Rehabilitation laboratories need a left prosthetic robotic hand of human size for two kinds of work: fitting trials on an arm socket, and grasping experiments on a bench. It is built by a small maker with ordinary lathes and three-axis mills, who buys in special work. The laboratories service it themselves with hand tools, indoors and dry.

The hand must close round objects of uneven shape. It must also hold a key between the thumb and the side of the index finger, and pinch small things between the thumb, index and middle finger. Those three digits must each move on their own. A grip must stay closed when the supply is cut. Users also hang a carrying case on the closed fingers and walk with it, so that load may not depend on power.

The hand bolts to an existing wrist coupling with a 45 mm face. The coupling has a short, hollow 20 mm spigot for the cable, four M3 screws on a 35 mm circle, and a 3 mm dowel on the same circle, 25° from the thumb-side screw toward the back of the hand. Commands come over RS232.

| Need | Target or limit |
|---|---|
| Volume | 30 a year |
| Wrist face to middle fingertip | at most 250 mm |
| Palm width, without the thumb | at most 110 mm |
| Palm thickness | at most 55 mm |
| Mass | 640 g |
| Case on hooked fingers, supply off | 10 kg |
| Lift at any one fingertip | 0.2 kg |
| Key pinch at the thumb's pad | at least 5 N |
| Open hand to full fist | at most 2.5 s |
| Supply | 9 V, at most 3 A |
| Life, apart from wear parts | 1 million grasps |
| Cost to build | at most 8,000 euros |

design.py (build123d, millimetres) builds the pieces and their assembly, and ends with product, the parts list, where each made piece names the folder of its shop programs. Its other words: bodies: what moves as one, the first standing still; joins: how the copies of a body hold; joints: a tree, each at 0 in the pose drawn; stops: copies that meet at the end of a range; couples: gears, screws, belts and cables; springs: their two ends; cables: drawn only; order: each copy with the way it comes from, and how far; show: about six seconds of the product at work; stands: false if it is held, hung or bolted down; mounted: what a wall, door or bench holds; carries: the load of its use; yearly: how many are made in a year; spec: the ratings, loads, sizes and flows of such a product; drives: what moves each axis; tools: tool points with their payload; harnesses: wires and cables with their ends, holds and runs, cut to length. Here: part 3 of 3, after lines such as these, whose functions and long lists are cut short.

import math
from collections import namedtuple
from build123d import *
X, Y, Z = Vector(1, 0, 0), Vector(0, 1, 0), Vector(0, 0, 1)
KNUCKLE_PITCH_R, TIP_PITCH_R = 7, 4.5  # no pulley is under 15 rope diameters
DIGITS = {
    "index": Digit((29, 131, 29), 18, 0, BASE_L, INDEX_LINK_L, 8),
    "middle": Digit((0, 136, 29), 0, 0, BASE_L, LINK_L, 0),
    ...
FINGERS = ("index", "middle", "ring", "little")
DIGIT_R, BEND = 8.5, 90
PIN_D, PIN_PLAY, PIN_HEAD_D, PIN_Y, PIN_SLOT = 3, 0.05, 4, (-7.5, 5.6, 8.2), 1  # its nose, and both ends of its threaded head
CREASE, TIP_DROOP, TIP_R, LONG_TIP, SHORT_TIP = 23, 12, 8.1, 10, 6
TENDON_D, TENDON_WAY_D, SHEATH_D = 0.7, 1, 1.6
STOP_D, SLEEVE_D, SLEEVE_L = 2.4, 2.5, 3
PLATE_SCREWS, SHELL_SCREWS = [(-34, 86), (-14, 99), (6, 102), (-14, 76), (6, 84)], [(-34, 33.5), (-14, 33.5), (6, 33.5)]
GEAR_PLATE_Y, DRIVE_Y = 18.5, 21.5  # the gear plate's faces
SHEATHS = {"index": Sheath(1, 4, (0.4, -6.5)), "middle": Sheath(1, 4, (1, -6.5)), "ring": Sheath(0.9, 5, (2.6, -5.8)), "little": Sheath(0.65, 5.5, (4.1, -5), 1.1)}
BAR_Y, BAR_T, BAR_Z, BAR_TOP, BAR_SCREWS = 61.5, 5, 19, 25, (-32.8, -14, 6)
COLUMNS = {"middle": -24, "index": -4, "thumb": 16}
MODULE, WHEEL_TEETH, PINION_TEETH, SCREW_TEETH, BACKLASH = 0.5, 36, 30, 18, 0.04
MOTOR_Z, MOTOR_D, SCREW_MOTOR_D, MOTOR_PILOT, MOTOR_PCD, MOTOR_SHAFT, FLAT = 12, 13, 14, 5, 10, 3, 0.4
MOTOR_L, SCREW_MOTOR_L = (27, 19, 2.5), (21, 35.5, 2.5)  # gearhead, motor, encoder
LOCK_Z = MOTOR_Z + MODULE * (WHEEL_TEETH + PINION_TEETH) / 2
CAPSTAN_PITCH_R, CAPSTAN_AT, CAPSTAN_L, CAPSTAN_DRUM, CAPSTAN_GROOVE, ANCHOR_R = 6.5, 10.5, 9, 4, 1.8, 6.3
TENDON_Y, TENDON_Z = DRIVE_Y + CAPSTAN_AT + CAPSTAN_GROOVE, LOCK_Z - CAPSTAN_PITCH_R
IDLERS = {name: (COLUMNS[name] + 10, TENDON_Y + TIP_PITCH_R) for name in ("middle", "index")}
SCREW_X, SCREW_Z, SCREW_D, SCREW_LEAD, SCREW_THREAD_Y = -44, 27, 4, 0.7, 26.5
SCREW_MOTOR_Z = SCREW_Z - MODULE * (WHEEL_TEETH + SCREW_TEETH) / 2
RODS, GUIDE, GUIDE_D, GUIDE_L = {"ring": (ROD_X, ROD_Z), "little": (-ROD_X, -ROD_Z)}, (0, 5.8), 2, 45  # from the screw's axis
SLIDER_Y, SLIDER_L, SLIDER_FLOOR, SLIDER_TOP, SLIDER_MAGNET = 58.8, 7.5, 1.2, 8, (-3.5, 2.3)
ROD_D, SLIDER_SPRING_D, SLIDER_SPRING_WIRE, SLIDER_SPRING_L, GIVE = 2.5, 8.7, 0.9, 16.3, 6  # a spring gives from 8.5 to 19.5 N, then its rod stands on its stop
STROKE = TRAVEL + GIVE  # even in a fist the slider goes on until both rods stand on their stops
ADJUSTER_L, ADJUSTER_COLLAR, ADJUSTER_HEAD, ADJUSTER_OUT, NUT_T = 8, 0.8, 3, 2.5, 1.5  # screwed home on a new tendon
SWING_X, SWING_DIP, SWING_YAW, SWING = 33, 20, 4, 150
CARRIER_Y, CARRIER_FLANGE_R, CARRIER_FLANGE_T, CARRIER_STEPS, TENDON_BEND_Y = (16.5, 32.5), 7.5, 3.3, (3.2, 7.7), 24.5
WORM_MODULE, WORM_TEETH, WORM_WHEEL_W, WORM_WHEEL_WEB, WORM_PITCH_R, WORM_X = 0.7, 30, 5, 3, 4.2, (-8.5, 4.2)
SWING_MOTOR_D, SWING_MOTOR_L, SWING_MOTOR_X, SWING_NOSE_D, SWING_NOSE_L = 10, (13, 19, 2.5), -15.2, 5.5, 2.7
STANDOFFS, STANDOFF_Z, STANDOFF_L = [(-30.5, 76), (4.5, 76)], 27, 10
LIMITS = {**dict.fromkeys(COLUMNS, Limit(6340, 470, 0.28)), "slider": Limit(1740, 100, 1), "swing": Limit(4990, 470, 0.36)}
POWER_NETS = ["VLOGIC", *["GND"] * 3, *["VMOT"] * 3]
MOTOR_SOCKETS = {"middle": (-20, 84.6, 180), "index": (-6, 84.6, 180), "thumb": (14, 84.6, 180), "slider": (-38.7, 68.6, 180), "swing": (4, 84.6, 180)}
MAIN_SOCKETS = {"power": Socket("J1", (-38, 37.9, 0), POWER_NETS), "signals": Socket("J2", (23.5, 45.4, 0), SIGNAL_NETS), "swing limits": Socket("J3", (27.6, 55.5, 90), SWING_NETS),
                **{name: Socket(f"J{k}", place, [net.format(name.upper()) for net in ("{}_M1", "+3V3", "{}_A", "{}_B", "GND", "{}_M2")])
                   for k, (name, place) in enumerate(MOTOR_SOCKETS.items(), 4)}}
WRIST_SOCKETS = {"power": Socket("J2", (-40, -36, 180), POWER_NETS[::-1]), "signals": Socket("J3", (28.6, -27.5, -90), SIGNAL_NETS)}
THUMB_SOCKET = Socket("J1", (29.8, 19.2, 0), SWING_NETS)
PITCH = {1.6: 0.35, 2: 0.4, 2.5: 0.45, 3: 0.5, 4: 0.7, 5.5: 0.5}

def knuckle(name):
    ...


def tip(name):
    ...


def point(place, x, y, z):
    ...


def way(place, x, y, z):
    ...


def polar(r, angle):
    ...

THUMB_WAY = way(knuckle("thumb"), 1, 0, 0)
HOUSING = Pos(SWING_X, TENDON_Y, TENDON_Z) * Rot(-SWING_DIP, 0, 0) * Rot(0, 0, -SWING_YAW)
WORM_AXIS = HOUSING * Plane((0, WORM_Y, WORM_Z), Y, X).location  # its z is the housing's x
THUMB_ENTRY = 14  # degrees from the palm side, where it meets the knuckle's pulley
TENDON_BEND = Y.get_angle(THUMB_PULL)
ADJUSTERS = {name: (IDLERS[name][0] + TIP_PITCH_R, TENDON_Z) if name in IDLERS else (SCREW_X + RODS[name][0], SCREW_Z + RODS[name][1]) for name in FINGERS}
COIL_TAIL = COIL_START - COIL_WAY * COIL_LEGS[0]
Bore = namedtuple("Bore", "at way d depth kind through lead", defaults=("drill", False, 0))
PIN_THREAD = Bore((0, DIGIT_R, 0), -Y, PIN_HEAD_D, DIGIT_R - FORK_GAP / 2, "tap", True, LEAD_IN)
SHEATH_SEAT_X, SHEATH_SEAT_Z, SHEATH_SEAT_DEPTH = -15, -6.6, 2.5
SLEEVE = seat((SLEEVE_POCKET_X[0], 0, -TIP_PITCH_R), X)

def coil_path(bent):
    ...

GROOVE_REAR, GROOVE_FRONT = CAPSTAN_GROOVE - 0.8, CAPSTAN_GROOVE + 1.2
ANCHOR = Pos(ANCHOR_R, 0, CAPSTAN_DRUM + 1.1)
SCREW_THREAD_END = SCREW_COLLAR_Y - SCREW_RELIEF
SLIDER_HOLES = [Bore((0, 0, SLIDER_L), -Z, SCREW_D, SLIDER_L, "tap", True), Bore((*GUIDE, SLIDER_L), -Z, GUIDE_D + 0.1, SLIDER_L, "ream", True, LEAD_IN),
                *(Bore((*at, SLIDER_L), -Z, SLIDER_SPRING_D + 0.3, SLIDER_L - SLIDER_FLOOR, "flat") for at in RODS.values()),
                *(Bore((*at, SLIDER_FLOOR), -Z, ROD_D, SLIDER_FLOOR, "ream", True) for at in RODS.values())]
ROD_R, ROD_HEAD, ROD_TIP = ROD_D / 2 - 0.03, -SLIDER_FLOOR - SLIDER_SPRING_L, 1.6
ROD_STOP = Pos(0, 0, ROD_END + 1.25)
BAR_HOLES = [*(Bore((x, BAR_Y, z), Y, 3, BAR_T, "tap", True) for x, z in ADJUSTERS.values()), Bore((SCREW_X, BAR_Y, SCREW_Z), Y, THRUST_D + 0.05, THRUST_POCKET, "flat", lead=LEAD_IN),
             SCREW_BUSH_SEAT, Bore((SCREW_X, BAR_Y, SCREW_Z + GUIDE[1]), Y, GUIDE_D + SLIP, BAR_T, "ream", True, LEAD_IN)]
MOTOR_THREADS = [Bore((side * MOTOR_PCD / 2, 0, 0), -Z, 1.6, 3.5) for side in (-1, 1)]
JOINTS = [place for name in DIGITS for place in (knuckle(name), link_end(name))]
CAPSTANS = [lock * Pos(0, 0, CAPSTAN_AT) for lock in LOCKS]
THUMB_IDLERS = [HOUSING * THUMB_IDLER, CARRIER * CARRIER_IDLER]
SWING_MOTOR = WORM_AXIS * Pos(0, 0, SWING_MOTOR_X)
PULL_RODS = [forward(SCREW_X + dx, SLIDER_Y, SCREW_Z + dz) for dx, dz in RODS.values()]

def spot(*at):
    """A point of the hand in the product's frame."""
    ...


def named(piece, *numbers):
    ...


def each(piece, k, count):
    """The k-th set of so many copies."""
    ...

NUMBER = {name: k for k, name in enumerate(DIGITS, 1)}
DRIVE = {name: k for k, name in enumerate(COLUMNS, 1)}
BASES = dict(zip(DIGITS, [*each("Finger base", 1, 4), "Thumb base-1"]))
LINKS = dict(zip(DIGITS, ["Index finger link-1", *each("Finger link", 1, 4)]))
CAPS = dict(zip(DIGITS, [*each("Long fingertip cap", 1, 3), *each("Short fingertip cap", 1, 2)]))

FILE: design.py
RETURN_SPRINGS = {j: [copy, f"Left {copy.lower()}"] for j, copy in enumerate(["Return spring-1", "Index tip spring-1", *named("Return spring", *range(2, 10))], 1)}
HOST = {name: "thumb carrier" if name == "thumb" else "palm" for name in DIGITS}


def made(material, finish, *names, **more):
    return {name: {"folder": name.lower().replace(" ", "_"), "material": material, "finish": finish, **more} for name in names}


def threads(holes, male=False):
    return [{"male": male, "d": hole.d, "pitch": PITCH[hole.d], "from": hole.at, "to": Vector(hole.at) + hole.way * hole.depth} for hole in holes]


def unit(name, sold_as, grams, mounting):
    return {name: {"bought": sold_as, "material": "steel", "finish": "nickel steel", "grams": grams - 1, "threads": mounting},
            f"{name} shaft": {"bought": sold_as, "material": "steel", "finish": "steel"}}


def pieces():
    standard = {"Dowel": "ISO2338 2x6", "Guide rod": f"ISO2338 {GUIDE_D}x{GUIDE_L}", "Base screw": "ISO4762 M2x8", "Small frame screw": "ISO4762 M2x8",
                "Cover screw": "ISO4762 M2x8", "Bar screw": "ISO4762 M2x10", "Face screw": "ISO4762 M1.6x4", "Lid screw": "ISO4762 M1.6x12", "Frame screw": "ISO4762 M3x8",
                "Wrist screw": "ISO4762 M3x20", "Long wrist screw": "ISO4762 M3x25", "Housing screw": "ISO4762 M3x10", "Set screw": "ISO4026 M2.5x3", "Small set screw": "ISO4026 M2x3",
                "Capstan set screw": "ISO4026 M3x4", "Board screw": "ISO7045 M2x4", "Plate screw": "ISO10642 M2x8", "Shell screw": "ISO10642 M2x6", "Wheel screw": "ISO10642 M2x6",
                "Lock nut": "ISO4035 M3", "E-clip": "DIN6799 1.9", "Insert": "INSERT M2x4", "Magnet": "MAGNET 2x1"}
    return {
        **made("aluminium 7075-T6", "aluminium", "Palm frame", "Gear plate", "Bearing bridge", "Wrist plate", "Thumb carrier", "Swing housing", "Lock lid", "Capstan"),
        **made("aluminium 7075-T6", "aluminium", "Tendon bar", threads=threads(BAR_HOLES[:len(ADJUSTERS)])),
        **made("aluminium 6061-T6", "polished aluminium", "Finger base", "Thumb base"),
        **made("aluminium 6061-T6", "polished aluminium", "Finger link", "Index finger link", threads=threads([PIN_THREAD])),
        **made("aluminium 6061-T6", "#a9b0ab paint", "Fingertip core", threads=threads([PIN_THREAD])),
        **made("silicone", "#a9b0ab rubber", "Long fingertip cap", "Short fingertip cap"),
        **made("PA12", "#b0b4ac paint", "Back cover", "Palm shell"),
        **made("PA12", "#a4a9a8 paint", "Palm plate"),
        **made("PA12", "white plastic", "Idler keeper"),
        **made("rubber EPDM", "#9aa19d rubber", "Palm pad"),
        **made("phosphor bronze", "bronze", "Joint bush", "Worm bush", "Screw bush", "Worm wheel"),
        **made("phosphor bronze", "bronze", "Slider", threads=threads(SLIDER_HOLES[:1])),
        **made("brass C360", "brass", "Motor pinion", "Screw pinion", "Bearing spacer", "Pull rod"),
        **made("brass C360", "brass", "Tension adjuster", threads=threads([Bore((0, 0, -ADJUSTER_L), Z, 3, ADJUSTER_L - 1)], True)),
        **made("aluminium 7075-T6", "dark grey aluminium", "Spur wheel", "Knuckle pulley", "Small pulley"),
        **made("bearing steel 100Cr6", "blackened steel", "Lock ring", "Lock cam"),  # hardened and ground
        **made("alloy steel 42CrMo4", "blackened steel", "Lock input"),  # from quenched and tempered bar
        **made("stainless steel 303", "stainless steel", "Worm shaft", "Idler pin", "Idler post"),
        **made("stainless steel 420", "stainless steel", "Worm", "Swing pivot"),  # hardened and ground; the worm's flanks are polished
        **made("stainless steel 420", "stainless steel", "Joint pin", threads=threads([Bore((0, 0, PIN_Y[1]), Z, PIN_HEAD_D, PIN_Y[2] - PIN_Y[1])], True)),  # hardened and ground
        **made("stainless steel 303", "stainless steel", "Lead screw", threads=threads([Bore((0, 0, SCREW_THREAD_Y), Z, SCREW_D, SCREW_THREAD_END - SCREW_THREAD_Y)], True)),
        **made("spring steel", "blackened steel", "Return spring", "Left return spring", "Index tip spring", "Left index tip spring", "Lock spring", "Slider spring"),
        **made("FR4", "green plastic", "Main board", "Wrist board", "Thumb sensor board"),
        **{name: {"bought": size} for name, size in standard.items()},
        **unit("Bending gearmotor", "coreless DC planetary gear motor 13 mm, steel gears, 9 V, 15 ohm, 0.3 mH, 491:1, 30 rpm unloaded, 0.3 N m at 0.2 A, 0.45 N m briefly, encoder", 27, threads(MOTOR_THREADS)),
        **unit("Slider gearmotor", "coreless DC planetary gear motor 14 mm, 9 V, 4 ohm, 0.1 mH, 16:1, 620 rpm unloaded, 0.085 N m at 0.8 A, encoder", 42, threads(MOTOR_THREADS)),
        **unit("Swing gearmotor", "coreless DC planetary gear motor 10 mm, 9 V, 12 ohm, 0.2 mH, 21:1, 570 rpm unloaded, 0.028 N m at 0.25 A, encoder", 15,
               threads([Bore((0, 0, 0), Z, SWING_NOSE_D, SWING_NOSE_L)], True)),
        **{f"Bearing {ring} ring": {"bought": "sealed flanged ball bearing MF74-2RS 4x7x2.5", "material": "steel", "finish": "steel"} for ring in ("outer", "inner")},
        **{f"Bridge bearing {ring} ring": {"bought": "flanged ball bearing MF85 5x8x2", "material": "steel", "finish": "steel"} for ring in ("outer", "inner")},
        **{f"Small bearing {ring} ring": {"bought": "flanged ball bearing F682X 2.5x6x1.8", "material": "steel", "finish": "steel"} for ring in ("outer", "inner")},
        **{f"Thrust bearing {ring} ring": {"bought": "thrust ball bearing F3-8M 3x8x3.5", "material": "steel", "finish": "steel"} for ring in ("shaft", "housing")},
        "Lock roller": {"bought": "cylindrical bearing roller 3 x 3, 100Cr6, hardened 62 HRC and ground", "material": "steel", "finish": "steel"},
        "Tendon stop": {"bought": "swaged ball end 2.4, sold on its stainless wire rope 7x7x7 0.6, nylon-coated to 0.7, breaking load 300 N", "material": "steel", "finish": "stainless steel"},
        "Tendon sleeve": {"bought": "copper stop sleeve for wire rope 0.6, 2.5 x 3 as crimped", "material": "copper", "finish": "copper"},
        "Standoff": {"bought": "male-female hexagon standoff M2 x 10 + 3, 4 across flats, brass", "material": "brass", "finish": "brass",
                     "threads": [*threads([Bore((0, 0, 0), -Z, 2, 3)], True), *threads([Bore((0, 0, STANDOFF_L), -Z, 2, 4)])]},
    }


def bodies():
    thumb = NUMBER["thumb"]
    found = {"palm": ["Palm frame-1"],
             "thumb carrier": ["Thumb carrier-1", "Worm wheel-1", *each("Wheel screw", 1, 2), *named("Magnet", 5, 6), "Joint bush-21", "Small pulley-9", "Idler pin-2",
                               "Thumb base-1", *each("Base screw", thumb, 2), f"Dowel-{thumb}", *each("Joint bush", 2 * thumb - 1, 2), f"Knuckle pulley-{thumb}", *RETURN_SPRINGS[2 * thumb - 1]],
             "swing motor": ["Swing gearmotor shaft-1", "Worm shaft-1", "Worm-1", "Small set screw-2"],
             "slider": ["Slider-1", "Magnet-4"],
             "lead screw": ["Lead screw-1", "Screw pinion-1", "Small set screw-1", "Small bearing inner ring-1", "Thrust bearing shaft ring-1"],
             "slider motor": ["Slider gearmotor shaft-1", "Spur wheel-4", "Set screw-7"]}
    for k, name in enumerate(RODS, 1):
        found[f"{name} rod"] = [f"Pull rod-{k}", f"Slider spring-{k}", f"E-clip-{k}", f"Tendon stop-{k + len(DRIVE)}"]
    for name, k in NUMBER.items():
        found[f"{name} link"] = [LINKS[name], f"Joint pin-{2 * k - 1}", *each("Joint bush", 2 * k, 2), f"Small pulley-{k}", *RETURN_SPRINGS[2 * k]]
        found[f"{name} tip"] = [f"Fingertip core-{k}", CAPS[name], f"Joint pin-{2 * k}", f"Tendon sleeve-{k}"]
    for name, k in DRIVE.items():
        found[f"{name} capstan"] = [*(f"{piece}-{k}" for piece in ("Capstan", "Capstan set screw", "Lock cam", "Lock input", "Spur wheel", "Set screw", "Magnet")), f"Tendon stop-{k}",
                                    *each("Lock roller", k, 4), *each("Lock spring", k, 2), *each("Bearing inner ring", k, 3), f"Bearing spacer-{k}", f"Bridge bearing inner ring-{k}"]
        found[f"{name} motor"] = [f"Bending gearmotor shaft-{k}", f"Motor pinion-{k}", f"Set screw-{k + 3}", f"Bridge bearing inner ring-{k + 3}"]
    return found


def hinge(name, on, moves, at, axis, *limits):
    return {"name": name, "type": "hinge", "on": on, "moves": moves, "at": spot(at), "axis": axis, **({"range": limits} if limits else {})}


def joints():
    # Swung under the palm, the thumb meets the palm before its two joints reach the end of their range
    found = [hinge("thumb swing", "palm", "thumb carrier", point(HOUSING, 0, sum(CARRIER_Y) / 2, 0), way(HOUSING, 0, 1, 0), 0, SWING),
             hinge("swing motor", "palm", "swing motor", WORM_AXIS.position, way(HOUSING, 1, 0, 0))]
    for name, digit in DIGITS.items():
        pin = way(knuckle(name), 0, 1, 0)
        found += [hinge(f"{name} knuckle", HOST[name], f"{name} link", digit.at, pin, 0, BEND),
                  hinge(f"{name} tip", f"{name} link", f"{name} tip", tip(name).position, pin, -digit.bent, BEND - digit.bent)]
    for name, x in COLUMNS.items():
        found += [hinge(f"{name} capstan", "palm", f"{name} capstan", (x, DRIVE_Y, LOCK_Z), Y), hinge(f"{name} motor", "palm", f"{name} motor", (x, DRIVE_Y, MOTOR_Z), Y)]
    return [*found, {"name": "slider", "type": "slide", "on": "palm", "moves": "slider", "at": spot(SCREW_X, SLIDER_Y, SCREW_Z), "axis": -Y, "range": [0, STROKE]},
            hinge("lead screw", "palm", "lead screw", (SCREW_X, DRIVE_Y, SCREW_Z), Y), hinge("slider motor", "palm", "slider motor", (SCREW_X, DRIVE_Y, SCREW_MOTOR_Z), Y),
            *({"name": f"{name} rod", "type": "slide", "on": "slider", "moves": f"{name} rod", "at": spot(rod.position), "axis": Y, "range": [0, GIVE]}
              for name, rod in zip(RODS, PULL_RODS))]


def couples():
    found = [{"follows": f"{name} tip", "drive": f"{name} knuckle", "ratio": 1 - digit.bent / BEND, "cable": True} for name, digit in DIGITS.items()]
    for name, k in DRIVE.items():
        found += [{"follows": f"{name} capstan", "drive": f"{name} knuckle", "ratio": (KNUCKLE_PITCH_R + TIP_PITCH_R * (1 - DIGITS[name].bent / BEND)) / CAPSTAN_PITCH_R, "cable": True},
                  {"follows": f"{name} motor", "drive": f"{name} capstan", "ratio": -WHEEL_TEETH / PINION_TEETH, "between": [f"Motor pinion-{k}", f"Spur wheel-{k}"]}]
    return [*found, *({"follows": f"{name} {joint}", "drive": "slider", "ratio": reach / STROKE, "cable": True} for name in RODS for joint, reach in (("knuckle", BEND), ("rod", GIVE))),
            {"follows": "lead screw", "drive": "slider", "ratio": 360 / SCREW_LEAD, "between": ["Lead screw-1", "Slider-1"]},
            {"follows": "slider motor", "drive": "lead screw", "ratio": -SCREW_TEETH / WHEEL_TEETH, "between": ["Spur wheel-4", "Screw pinion-1"]},
            {"follows": "swing motor", "drive": "thumb swing", "ratio": -WORM_TEETH, "between": ["Worm-1", "Worm wheel-1"]}]


def sheath(name):
    """A PTFE-lined coil, in two arcs from its adjuster to its seat in the finger's base."""
    # The little finger's is the tightest, at over 10 of its diameters
    (x, z), along, seated = ADJUSTERS[name], way(knuckle(name), 1, 0, 0), SHEATH_SEAT_DEPTH - 0.2
    start, end = Vector(x, BAR_Y + BAR_T + ADJUSTER_OUT + ADJUSTER_HEAD, z), point(knuckle(name), SHEATH_SEAT_X, 0, SHEATH_SEAT_Z)
    share, bow = SHEATHS[name].share, Z * SHEATHS[name].bow
    span, ahead = (end - start).length, (end - start).dot(Y * share + along)
    tangent = span**2 / (ahead + math.sqrt(ahead**2 + 2 * share * (1 - Y.dot(along)) * span**2))
    first = Edge.make_tangent_arc(start, Y, (start + (end + (Y - along) * tangent) * share) / (1 + share))
    second = Edge.make_tangent_arc(first @ 1, first % 1, end)
    stations = []
    for arc, t in ((first, 0), (first, 0.5), (second, 0), (second, 0.5), (second, 1)):
        phase = math.pi * (arc @ t - start).length / span
        stations.append(["palm", spot(arc @ t + bow * math.sin(phase)**2), (arc % t + bow * math.sin(2 * phase) * math.pi / span).normalized()])
    return [["palm", spot(start - Y * seated), Y], *stations, ["palm", spot(end + along * seated), along]]


def wrap(before, after, place, r, entry=0):
    """One full turn round a joint's pulley, from the palm side."""
    return [[before if angle < 250 else after, spot(point(place, polar(r, angle - 90)[0], (angle / 360 - 0.5) * (TENDON_D - 0.04), polar(r, angle - 90)[1])),
             way(place, polar(1, angle)[0], 0, polar(1, angle)[1])] for angle in (entry, 80, 160, 240, 360)]


def bend(body, place, r, *angles):
    """Round an idler, against the clock."""
    return [[body, spot(point(place, *polar(r, angle - 90), 0)), way(place, *polar(1, angle), 0)] for angle in angles]


def tendon(name):
    if name in RODS:
        rod = PULL_RODS[list(RODS).index(name)]
        start = [[f"{name} rod", spot((rod * ROD_STOP).position), Y], ["slider", spot(rod.position), Y]]
    else:
        body, drum = f"{name} capstan", CAPSTANS[DRIVE[name] - 1]
        dead_turns = [[body, spot(point(drum, *polar(CAPSTAN_PITCH_R, angle - 90), CAPSTAN_GROOVE + TENDON_D * angle / 360)), way(drum, *polar(-1, angle), 0)] for angle in range(420, -1, -70)]
        start = [*([body, spot(point(drum, ANCHOR_R, 0, z)), -Y] for z in (ANCHOR.position.Z, GROOVE_FRONT)), *dead_turns, ["palm", spot(COLUMNS[name] + 0.8, TENDON_Y, TENDON_Z), X]]
    if name in IDLERS:
        start += bend("palm", Pos(*IDLERS[name], TENDON_Z), TIP_PITCH_R, 0, 90)
    if name in FINGERS:
        start += sheath(name)
    else:
        start += [*bend("palm", THUMB_IDLERS[0], TIP_PITCH_R, SWING_YAW, 90), *bend("thumb carrier", THUMB_IDLERS[1], TIP_PITCH_R, 0, TENDON_BEND)]
    return [*start, *wrap(HOST[name], f"{name} link", knuckle(name), KNUCKLE_PITCH_R, THUMB_ENTRY * (name == "thumb")), *wrap(f"{name} link", f"{name} tip", tip(name), TIP_PITCH_R),
            *([f"{name} tip", spot(point(tip(name) * SLEEVE, 0, 0, z)), way(tip(name), 1, 0, 0)] for z in (0, SLEEVE_L))]


def put(copies, side=None, travel=0):
    return {"put": [copies] if isinstance(copies, str) else copies, **({"from": side, "travel": travel} if travel else {})}


def aside(name, steps, side, travel):
    return [{"group": name, "steps": steps}, put(f"@{name}", side, travel)]


def bearing(k, side, size="Bearing"):
    return put([f"{size} outer ring-{k}", f"{size} inner ring-{k}"], side, 8)


def digit_steps(name):
    k, along, pin = NUMBER[name], way(knuckle(name), 1, 0, 0), way(knuckle(name), 0, 1, 0)

    def tongue(piece, j, pulley):
        return [put(piece), put(f"Joint bush-{2 * j - 1}", pin, 10), put(f"Joint bush-{2 * j}", -pin, 10),
                *(put(spring, side, 10) for spring, side in zip(RETURN_SPRINGS[j], (-pin, pin))), put(pulley, along, 16)]

    fingertip = [put(f"Fingertip core-{k}"), put(CAPS[name], way(tip(name), 1, 0, 0), 25)]
    return [*tongue(BASES[name], 2 * k - 1, f"Knuckle pulley-{k}"), put(f"Dowel-{k}", -along, 8),
            *aside(f"{name} link", tongue(LINKS[name], 2 * k, f"Small pulley-{k}"), along, 20), put(f"Joint pin-{2 * k - 1}", pin, 20),
            *aside(f"{name} tip", fingertip, way(tip(name), 1, 0, 0), 20), put(f"Joint pin-{2 * k}", pin, 20)]


def lock_steps(k):
    lid = [put(f"Lock lid-{k}"), bearing(3 * k - 1, Y), put(f"Bearing spacer-{k}", -Y, 8), bearing(3 * k, -Y)]
    return [*aside(f"lock {k}", [put(f"Lock ring-{k}"), bearing(3 * k - 2, Y), put(f"Lock input-{k}", Y, 22), put(f"Lock cam-{k}", Y, 8), put(each("Lock roller", k, 4), Y, 20),
                                 put(each("Lock spring", k, 2), Y, 20), *aside(f"lid {k}", lid, Y, 16)], Y, 60),
            put(each("Lid screw", k, 3), Y, 55), put(f"Capstan-{k}", Y, 40), put(f"Capstan set screw-{k}", Z, 15)]


def drive_steps():
    slider = [put("Slider-1"), put("Magnet-4", Z, 5), put(named("Slider spring", 1, 2), -Y, 10), put(named("Pull rod", 1, 2), -Y, 25),
              put(named("E-clip", 1, 2), Z, 10), put(named("Tendon stop", 4, 5), -Y, 6), put("Lead screw-1", Y, 50)]
    return [put("Gear plate-1"), *(step for k in DRIVE.values() for step in lock_steps(k)),
            *(put([f"Bending gearmotor-{k}", f"Bending gearmotor shaft-{k}"], Y, 60) for k in DRIVE.values()), put(["Slider gearmotor-1", "Slider gearmotor shaft-1"], Y, 60),
            put(each("Face screw", 1, 8), -Y, 15), put("Guide rod-1", Y, 55), {**bearing(1, Y, "Small bearing"), "travel": 55}, *aside("slider", slider, Y, 65),
            *(step for k in DRIVE.values() for step in aside(f"pinion {k}", [put(f"Motor pinion-{k}"), bearing(k + 3, -Y, "Bridge bearing")], -Y, 10)), put("Screw pinion-1", -Y, 10),
            *(step for k in DRIVE.values() for step in aside(f"wheel {k}", [put(f"Spur wheel-{k}"), put(f"Magnet-{k}", -Y, 5), bearing(k, -Y, "Bridge bearing")], -Y, 10)),
            put("Spur wheel-4", -Y, 10), put(named("Dowel", 9, 10), -Y, 15),
            put([*named("Set screw", 1, 2, 3), "Small set screw-1"], Z, 15), put(named("Set screw", 4, 5, 6, 7), -Z, 15)]


def swing_steps():
    across, axis, up, pocket = *(way(HOUSING, *side) for side in (X, Y, Z)), way(THUMB_IDLERS[1], 0, 0, 1)
    carrier = [put("Thumb carrier-1"), put("Joint bush-21", axis, 8), put("Small pulley-9", pocket, 12), put("Idler pin-2", pocket, 12)]
    thumb = [*digit_steps("thumb"), *aside("carrier", carrier, -THUMB_WAY, 20), put(each("Base screw", NUMBER["thumb"], 2), -THUMB_WAY, 15),
             *aside("worm wheel", [put("Worm wheel-1"), put(named("Magnet", 5, 6), -axis, 5)], -axis, 10), put(each("Wheel screw", 1, 2), -axis, 10)]
    return [put("Swing housing-1"), *({"put": [f"Worm bush-{k}"], "path": [side * 4, up * 10]} for k, side in ((1, across), (2, -across))),
            *aside("thumb", thumb, way(HOUSING * Rot(0, 30, 0), 1, 0, 0), 35), put("Swing pivot-1", -axis, 22), put("Swing pivot-2", axis, 10), put(named("Small set screw", 3, 4), -up, 8),
            put("Worm-1", up, 12), put("Worm shaft-1", across, 22), put(["Swing gearmotor-1", "Swing gearmotor shaft-1"], -across, 15), put("Small set screw-2", up, 8),
            put("Small pulley-8", up, 22), put("Idler pin-1", up, 24)]


def order():
    along, slant = {name: way(knuckle(name), 1, 0, 0) for name in FINGERS}, way(HOUSING, 0, 0, 1)
    steps = [put("Palm frame-1"), put(named("Dowel", 6, 7), -Y, 8), put("Dowel-8", slant, 8)]
    for name in FINGERS:
        steps += [*aside(name, digit_steps(name), along[name], 30), {"put": each("Base screw", NUMBER[name], 2), "path": [along[name] * -10, Z * 15]}]
    adjusters = [step for k in map(NUMBER.get, FINGERS) for step in aside(f"adjuster {k}", [put(f"Tension adjuster-{k}"), put(f"Lock nut-{k}", -Y, 8)], Y, 12)]
    steps += [put("Thumb sensor board-1", Z, 30), put(named("Board screw", 7, 8), Z, 30),
              *(put(pair, Z, 25) for pair in (each("Idler keeper", 1, 2), named("Small pulley", 6, 7), each("Idler post", 1, 2))),
              *aside("drives", drive_steps(), -Y, 65), put([*named("Frame screw", 1, 2), "Small frame screw-1"], -Y, 20),
              put(["Thrust bearing shaft ring-1", "Thrust bearing housing ring-1"], Y, 8),
              {"group": "tendon bar", "steps": [put("Tendon bar-1"), put("Screw bush-1", Y, 8), *adjusters]}, {"put": ["@tendon bar"], "path": [Y * 6.5, Z * 25]}, put(each("Bar screw", 1, 3), Z, 30),
              *aside("swing", swing_steps(), slant, 45), put(each("Housing screw", 1, 2), slant, 30), put(named("Tendon stop", 1, 2, 3), Z, 15),
              *(put(f"Tendon sleeve-{k}", way(tip(name), 0, 0, -1), 8) for name, k in NUMBER.items()),
              put("Bearing bridge-1", -Y, 12), *aside("wrist", [put("Wrist plate-1"), put("Wrist board-1", Y, 25), put(named("Board screw", 5, 6), Y, 20)], -Y, 20),
              put([*named("Long wrist screw", 1, 2), *named("Wrist screw", 1, 2)], -Y, 32),
              put(each("Standoff", 1, 2), Z, 20), put("Main board-1", Z, 15), put(each("Board screw", 1, 4), Z, 12),
              put("Palm shell-1", -Z, 45), put(each("Shell screw", 1, len(SHELL_SCREWS)), -Z, 10), put("Palm plate-1", -Z, 10), put(each("Plate screw", 1, len(PLATE_SCREWS)), -Z, 12),
              *aside("cover", [put("Back cover-1"), put(each("Insert", 1, 4), -Z, 8)], Z, 25), put(each("Cover screw", 1, 4), -Z, 40), put("Palm pad-1", -Z, 10)]
    return steps


def joins():
    """Glued round seats take retaining compound, and screws in metal take thread lock."""
    found = [["Palm pad-1", "Palm shell-1", "glue"], *([copy, "Gear plate-1", "glue"] for copy in ["Guide rod-1", *named("Dowel", 9, 10)]), ["Screw bush-1", "Tendon bar-1", "press"],
             *([copy, "Back cover-1", "press"] for copy in each("Insert", 1, 4)),  # knurled, and set with heat
             ["Small bearing outer ring-1", "Gear plate-1", "press"], ["Joint bush-21", "Thumb carrier-1", "press"], ["Idler pin-2", "Thumb carrier-1", "glue"],
             *([copy, "Palm frame-1", "glue"] for copy in [*each("Idler post", 1, 2), *named("Dowel", 6, 7, 8)]),
             *([copy, "Swing housing-1", "press"] for copy in each("Worm bush", 1, 2)), ["Idler pin-1", "Swing housing-1", "glue"],
             *([f"Magnet-{k}", host, "glue"] for k, host in enumerate([*each("Spur wheel", 1, 3), "Slider-1", "Worm wheel-1", "Worm wheel-1"], 1))]
    for name, k in NUMBER.items():
        found += [[CAPS[name], f"Fingertip core-{k}", "overmould"], [f"Dowel-{k}", BASES[name], "glue"],
                  *([copy, tongue, "press"] for j, tongue in ((2 * k - 1, BASES[name]), (2 * k, LINKS[name])) for copy in each("Joint bush", j, 2))]
    for k in DRIVE.values():
        for j, housing, shaft in ((3 * k - 2, "Lock ring", "Lock input"), (3 * k - 1, "Lock lid", "Lock cam"), (3 * k, "Lock lid", "Lock cam")):
            found += [[f"Bearing outer ring-{j}", f"{housing}-{k}", "press"], [f"Bearing inner ring-{j}", f"{shaft}-{k}", "glue"]]
        found += [[f"Bridge bearing inner ring-{j}", f"{piece}-{k}", "glue"] for j, piece in ((k, "Spur wheel"), (k + 3, "Motor pinion"))]
    return found


def springs():
    sides = [pair for name, digit in DIGITS.items() for pair in ((HOST[name], f"{name} link", 0), (f"{name} link", f"{name} tip", digit.bent))]
    return [*({"copy": copy, **{end: [body, spot(point(place, x, hand * y, z))] for end, body, (x, y, z) in (("from", fixed, COIL_TAIL), ("to", moving, coil_path(bent) @ 1))}}
              for pair, place, (fixed, moving, bent) in zip(RETURN_SPRINGS.values(), JOINTS, sides) for copy, hand in zip(pair, (1, -1))),
            *({"copy": f"Slider spring-{k}", "from": [f"{name} rod", spot(point(rod, 0, 0, ROD_HEAD))], "to": ["slider", spot(point(rod, 0, 0, -SLIDER_FLOOR))]}
              for k, (name, rod) in enumerate(zip(RODS, PULL_RODS), 1))]


# Each harness runs from its socket on the main board: its free length, and where the fitter leads it
RUNS = {"middle": (60, [(-20, 94, 34), (-21, 94.5, 21), (-22.5, 86, 12)]), "index": (55, [(-7, 95, 34), (-9.5, 96, 21), (-5, 86, 12)]),
        "thumb": (55, [(12, 95, 34), (10.5, 96, 22), (14, 86, 15)]), "slider": (25, [(-39.5, 79, 34), (-41, 79.3, 26)]),
        "swing": (65, [(2, 94, 35), (-8, 84, 31), (-21, 69, 31), (-24, 60, 29)]), "swing limits": (55, [(38, 50, 39), (33, 35, 36), (30, 21, 27)]),
        "power": (22, []), "signals": (32, [(29.5, 27, 33)])}
COLOURS = {"GND": "black", "VMOT": "red", "VLOGIC": "orange", "+3V3": "blue", "M1": "red", "M2": "white", "A": "yellow", "B": "green",
           "OPEN": "grey", "SHUT": "violet", "RX": "brown", "TX": "white"}


def harnesses():
    far = {**{name: {"on": f"Bending gearmotor-{k}", "by": "lead", "at": spot(COLUMNS[name], DRIVE_Y + sum(MOTOR_L), MOTOR_Z), "out": Y, "row": -X, "pitch": 1} for name, k in DRIVE.items()},
           "slider": {"on": "Slider gearmotor-1", "by": "lead", "at": spot(SCREW_X, DRIVE_Y + sum(SCREW_MOTOR_L) - 1.2, SCREW_MOTOR_Z + SCREW_MOTOR_D / 2 - 0.3), "out": Z, "row": -X, "pitch": 0.8},
           "swing": {"on": "Swing gearmotor-1", "by": "lead", "at": spot(point(SWING_MOTOR, 0, 0, -sum(SWING_MOTOR_L))), "out": way(SWING_MOTOR, 0, 0, -1), "row": way(HOUSING, 0, 0, 1), "pitch": 0.8},
           "swing limits": {"board": "Thumb sensor board-1", "ref": THUMB_SOCKET.ref},
           **{name: {"board": "Wrist board-1", "ref": socket.ref} for name, socket in WRIST_SOCKETS.items()}}

    def wire(name, pin, net):
        kind, power = net.split("_")[-1], name == "power"
        amps = 0.75 if power and kind != "VLOGIC" else LIMITS[name].amps if kind in ("M1", "M2") else 0.1 if kind in ("VLOGIC", "+3V3", "GND") else 0.001
        return [net, f"main.{pin}", f"far.{len(POWER_NETS) + 1 - pin if power else pin}", f"AWG{28 if power or amps > 0.5 else 30} PTFE {COLOURS[kind]}", amps]

    # The five motor plugs are alike: each goes in one way only, but only its sleeve tells its socket
    return [{"name": f"{name} {'motor lead' if name in MOTOR_SOCKETS else 'cable'}".capitalize(), "after": "Board screw-1",
             "ends": {"main": {"board": "Main board-1", "ref": MAIN_SOCKETS[name].ref, "keyed": "numbered sleeve"}, "far": far[name]},
             "runs": [["main", length, *map(spot, points), "far"]], "wires": [wire(name, pin, net) for pin, net in enumerate(MAIN_SOCKETS[name].nets, 1)]}
            for name, (length, points) in RUNS.items()]


def grasp(seconds, swing, thumb, index, middle, others):
    return {"move": {"thumb swing": swing, "thumb knuckle": thumb, "index knuckle": index, "middle knuckle": middle, "slider": STROKE * others / BEND}, "seconds": seconds}


HOOK_PULL = 100  # N in each finger's tendon

product = {
    "name": "Prosthetic robot hand, left, five tendon-driven digits",
    "yearly": 30,
    "pieces": pieces(),
    "bodies": bodies(),
    "joins": joins(),
    "joints": joints(),
    "couples": couples(),
    "springs": springs(),
    "stops": [*({"joint": f"{name} knuckle", "at": 0, "between": [LINKS[name], BASES[name]]} for name in DIGITS),
              *({"joint": f"{name} tip", "at": -DIGITS[name].bent, "between": [f"Fingertip core-{k}", LINKS[name]]} for name, k in NUMBER.items()),
              *({"joint": f"{name} rod", "at": at, "between": [f"{piece}-{k}", "Slider-1"]} for k, name in enumerate(RODS, 1) for piece, at in (("E-clip", 0), ("Pull rod", GIVE)))],
    # A knuckle's torque is that of 45 N of tendon, 70 at the peak, on its own pulley, less the sheath's loss and the return springs. Its brake is the roller lock
    "drives": [*({"joint": f"{name} knuckle", "by": [f"Bending gearmotor-{k}", f"Bending gearmotor shaft-{k}"], "rated": 0.25, "peak": 0.41, "speed": 75, "brake": True}
                 for name, k in DRIVE.items()),
               {"joint": "slider", "by": ["Slider gearmotor-1", "Slider gearmotor shaft-1"], "rated": 70, "peak": 90, "speed": 12},
               {"joint": "thumb swing", "by": ["Swing gearmotor-1", "Swing gearmotor shaft-1"], "rated": 0.2, "peak": 0.3, "speed": 84}],
    "tools": [{"on": CAPS[name], "at": spot(point(tip(name), CREASE + SHORT_TIP, 0, -DIGIT_R)), "payload_kg": 0.2} for name in DIGITS],  # estimated

    # Rails. VMOT: 9 V, 2.2 A with all bridges at their limits, fused at 3 A, from pin 1 of the wrist connector, behind the stop switch of the outside supply.
    # VLOGIC: 9 V, 0.1 A, from pin 4. Both reach the main board by the power cable. +3V3: 0.1 A, from the main board's regulator.
    # Each motor has a DRV8231A bridge and a choke, limited to a mean of 0.28 A (bending), 1 A (slider) or 0.36 A (swing), and its encoder a timer input of the STM32, all by its motor lead.
    # The STM32 reads each motor's current from its bridge's mirror, in the off time too, and stops it at a stall; its watchdog stops all.
    # Locks, screw and worm hold by themselves, and need no output.
    # Limit sensors, each on an input of the STM32: six switches by the signals cable, which also carries RS232, two on the main board,
    # and two linear sensors by the swing limits cable.
    "harnesses": harnesses(),
    "cables": [*({"d": TENDON_D, "finish": "stainless steel", "through": tendon(name)} for name in DIGITS),
               *({"d": SHEATH_D, "finish": "steel", "through": sheath(name)} for name in FINGERS)],
    "order": order(),
    "show": [grasp(2, 80, 0, 75, 88, 88), grasp(0.5, 80, 22, 75, 88, 88), grasp(1, 125, 0, 20, 20, 50), grasp(0.8, 150, 5, 60, 59, 70), grasp(1.8, 0, 0, 0, 0, 0)],
    # A 10 kg case on the hanging hand. Its handle lies in the hooked fingers, 28 mm from the knuckles, and so also pulls each tendon with 100 N:
    # the locks and the screw hold that without power, as the loads below say, with both rods drawn onto their stops
    "carries": [{"on": [LINKS[name] for name in FINGERS], "newtons": 100, "way": Y}],
    "stands": False,
    "mounted": ["Wrist plate-1"],
    "spec": {"grams": 640, "volts": 9,
             "loads": [*({"joint": f"{name} capstan", "newton_metres": HOOK_PULL * CAPSTAN_PITCH_R / 1000} for name in IDLERS), {"on": "Slider-1", "newtons": len(RODS) * HOOK_PULL, "way": Y}]},
}
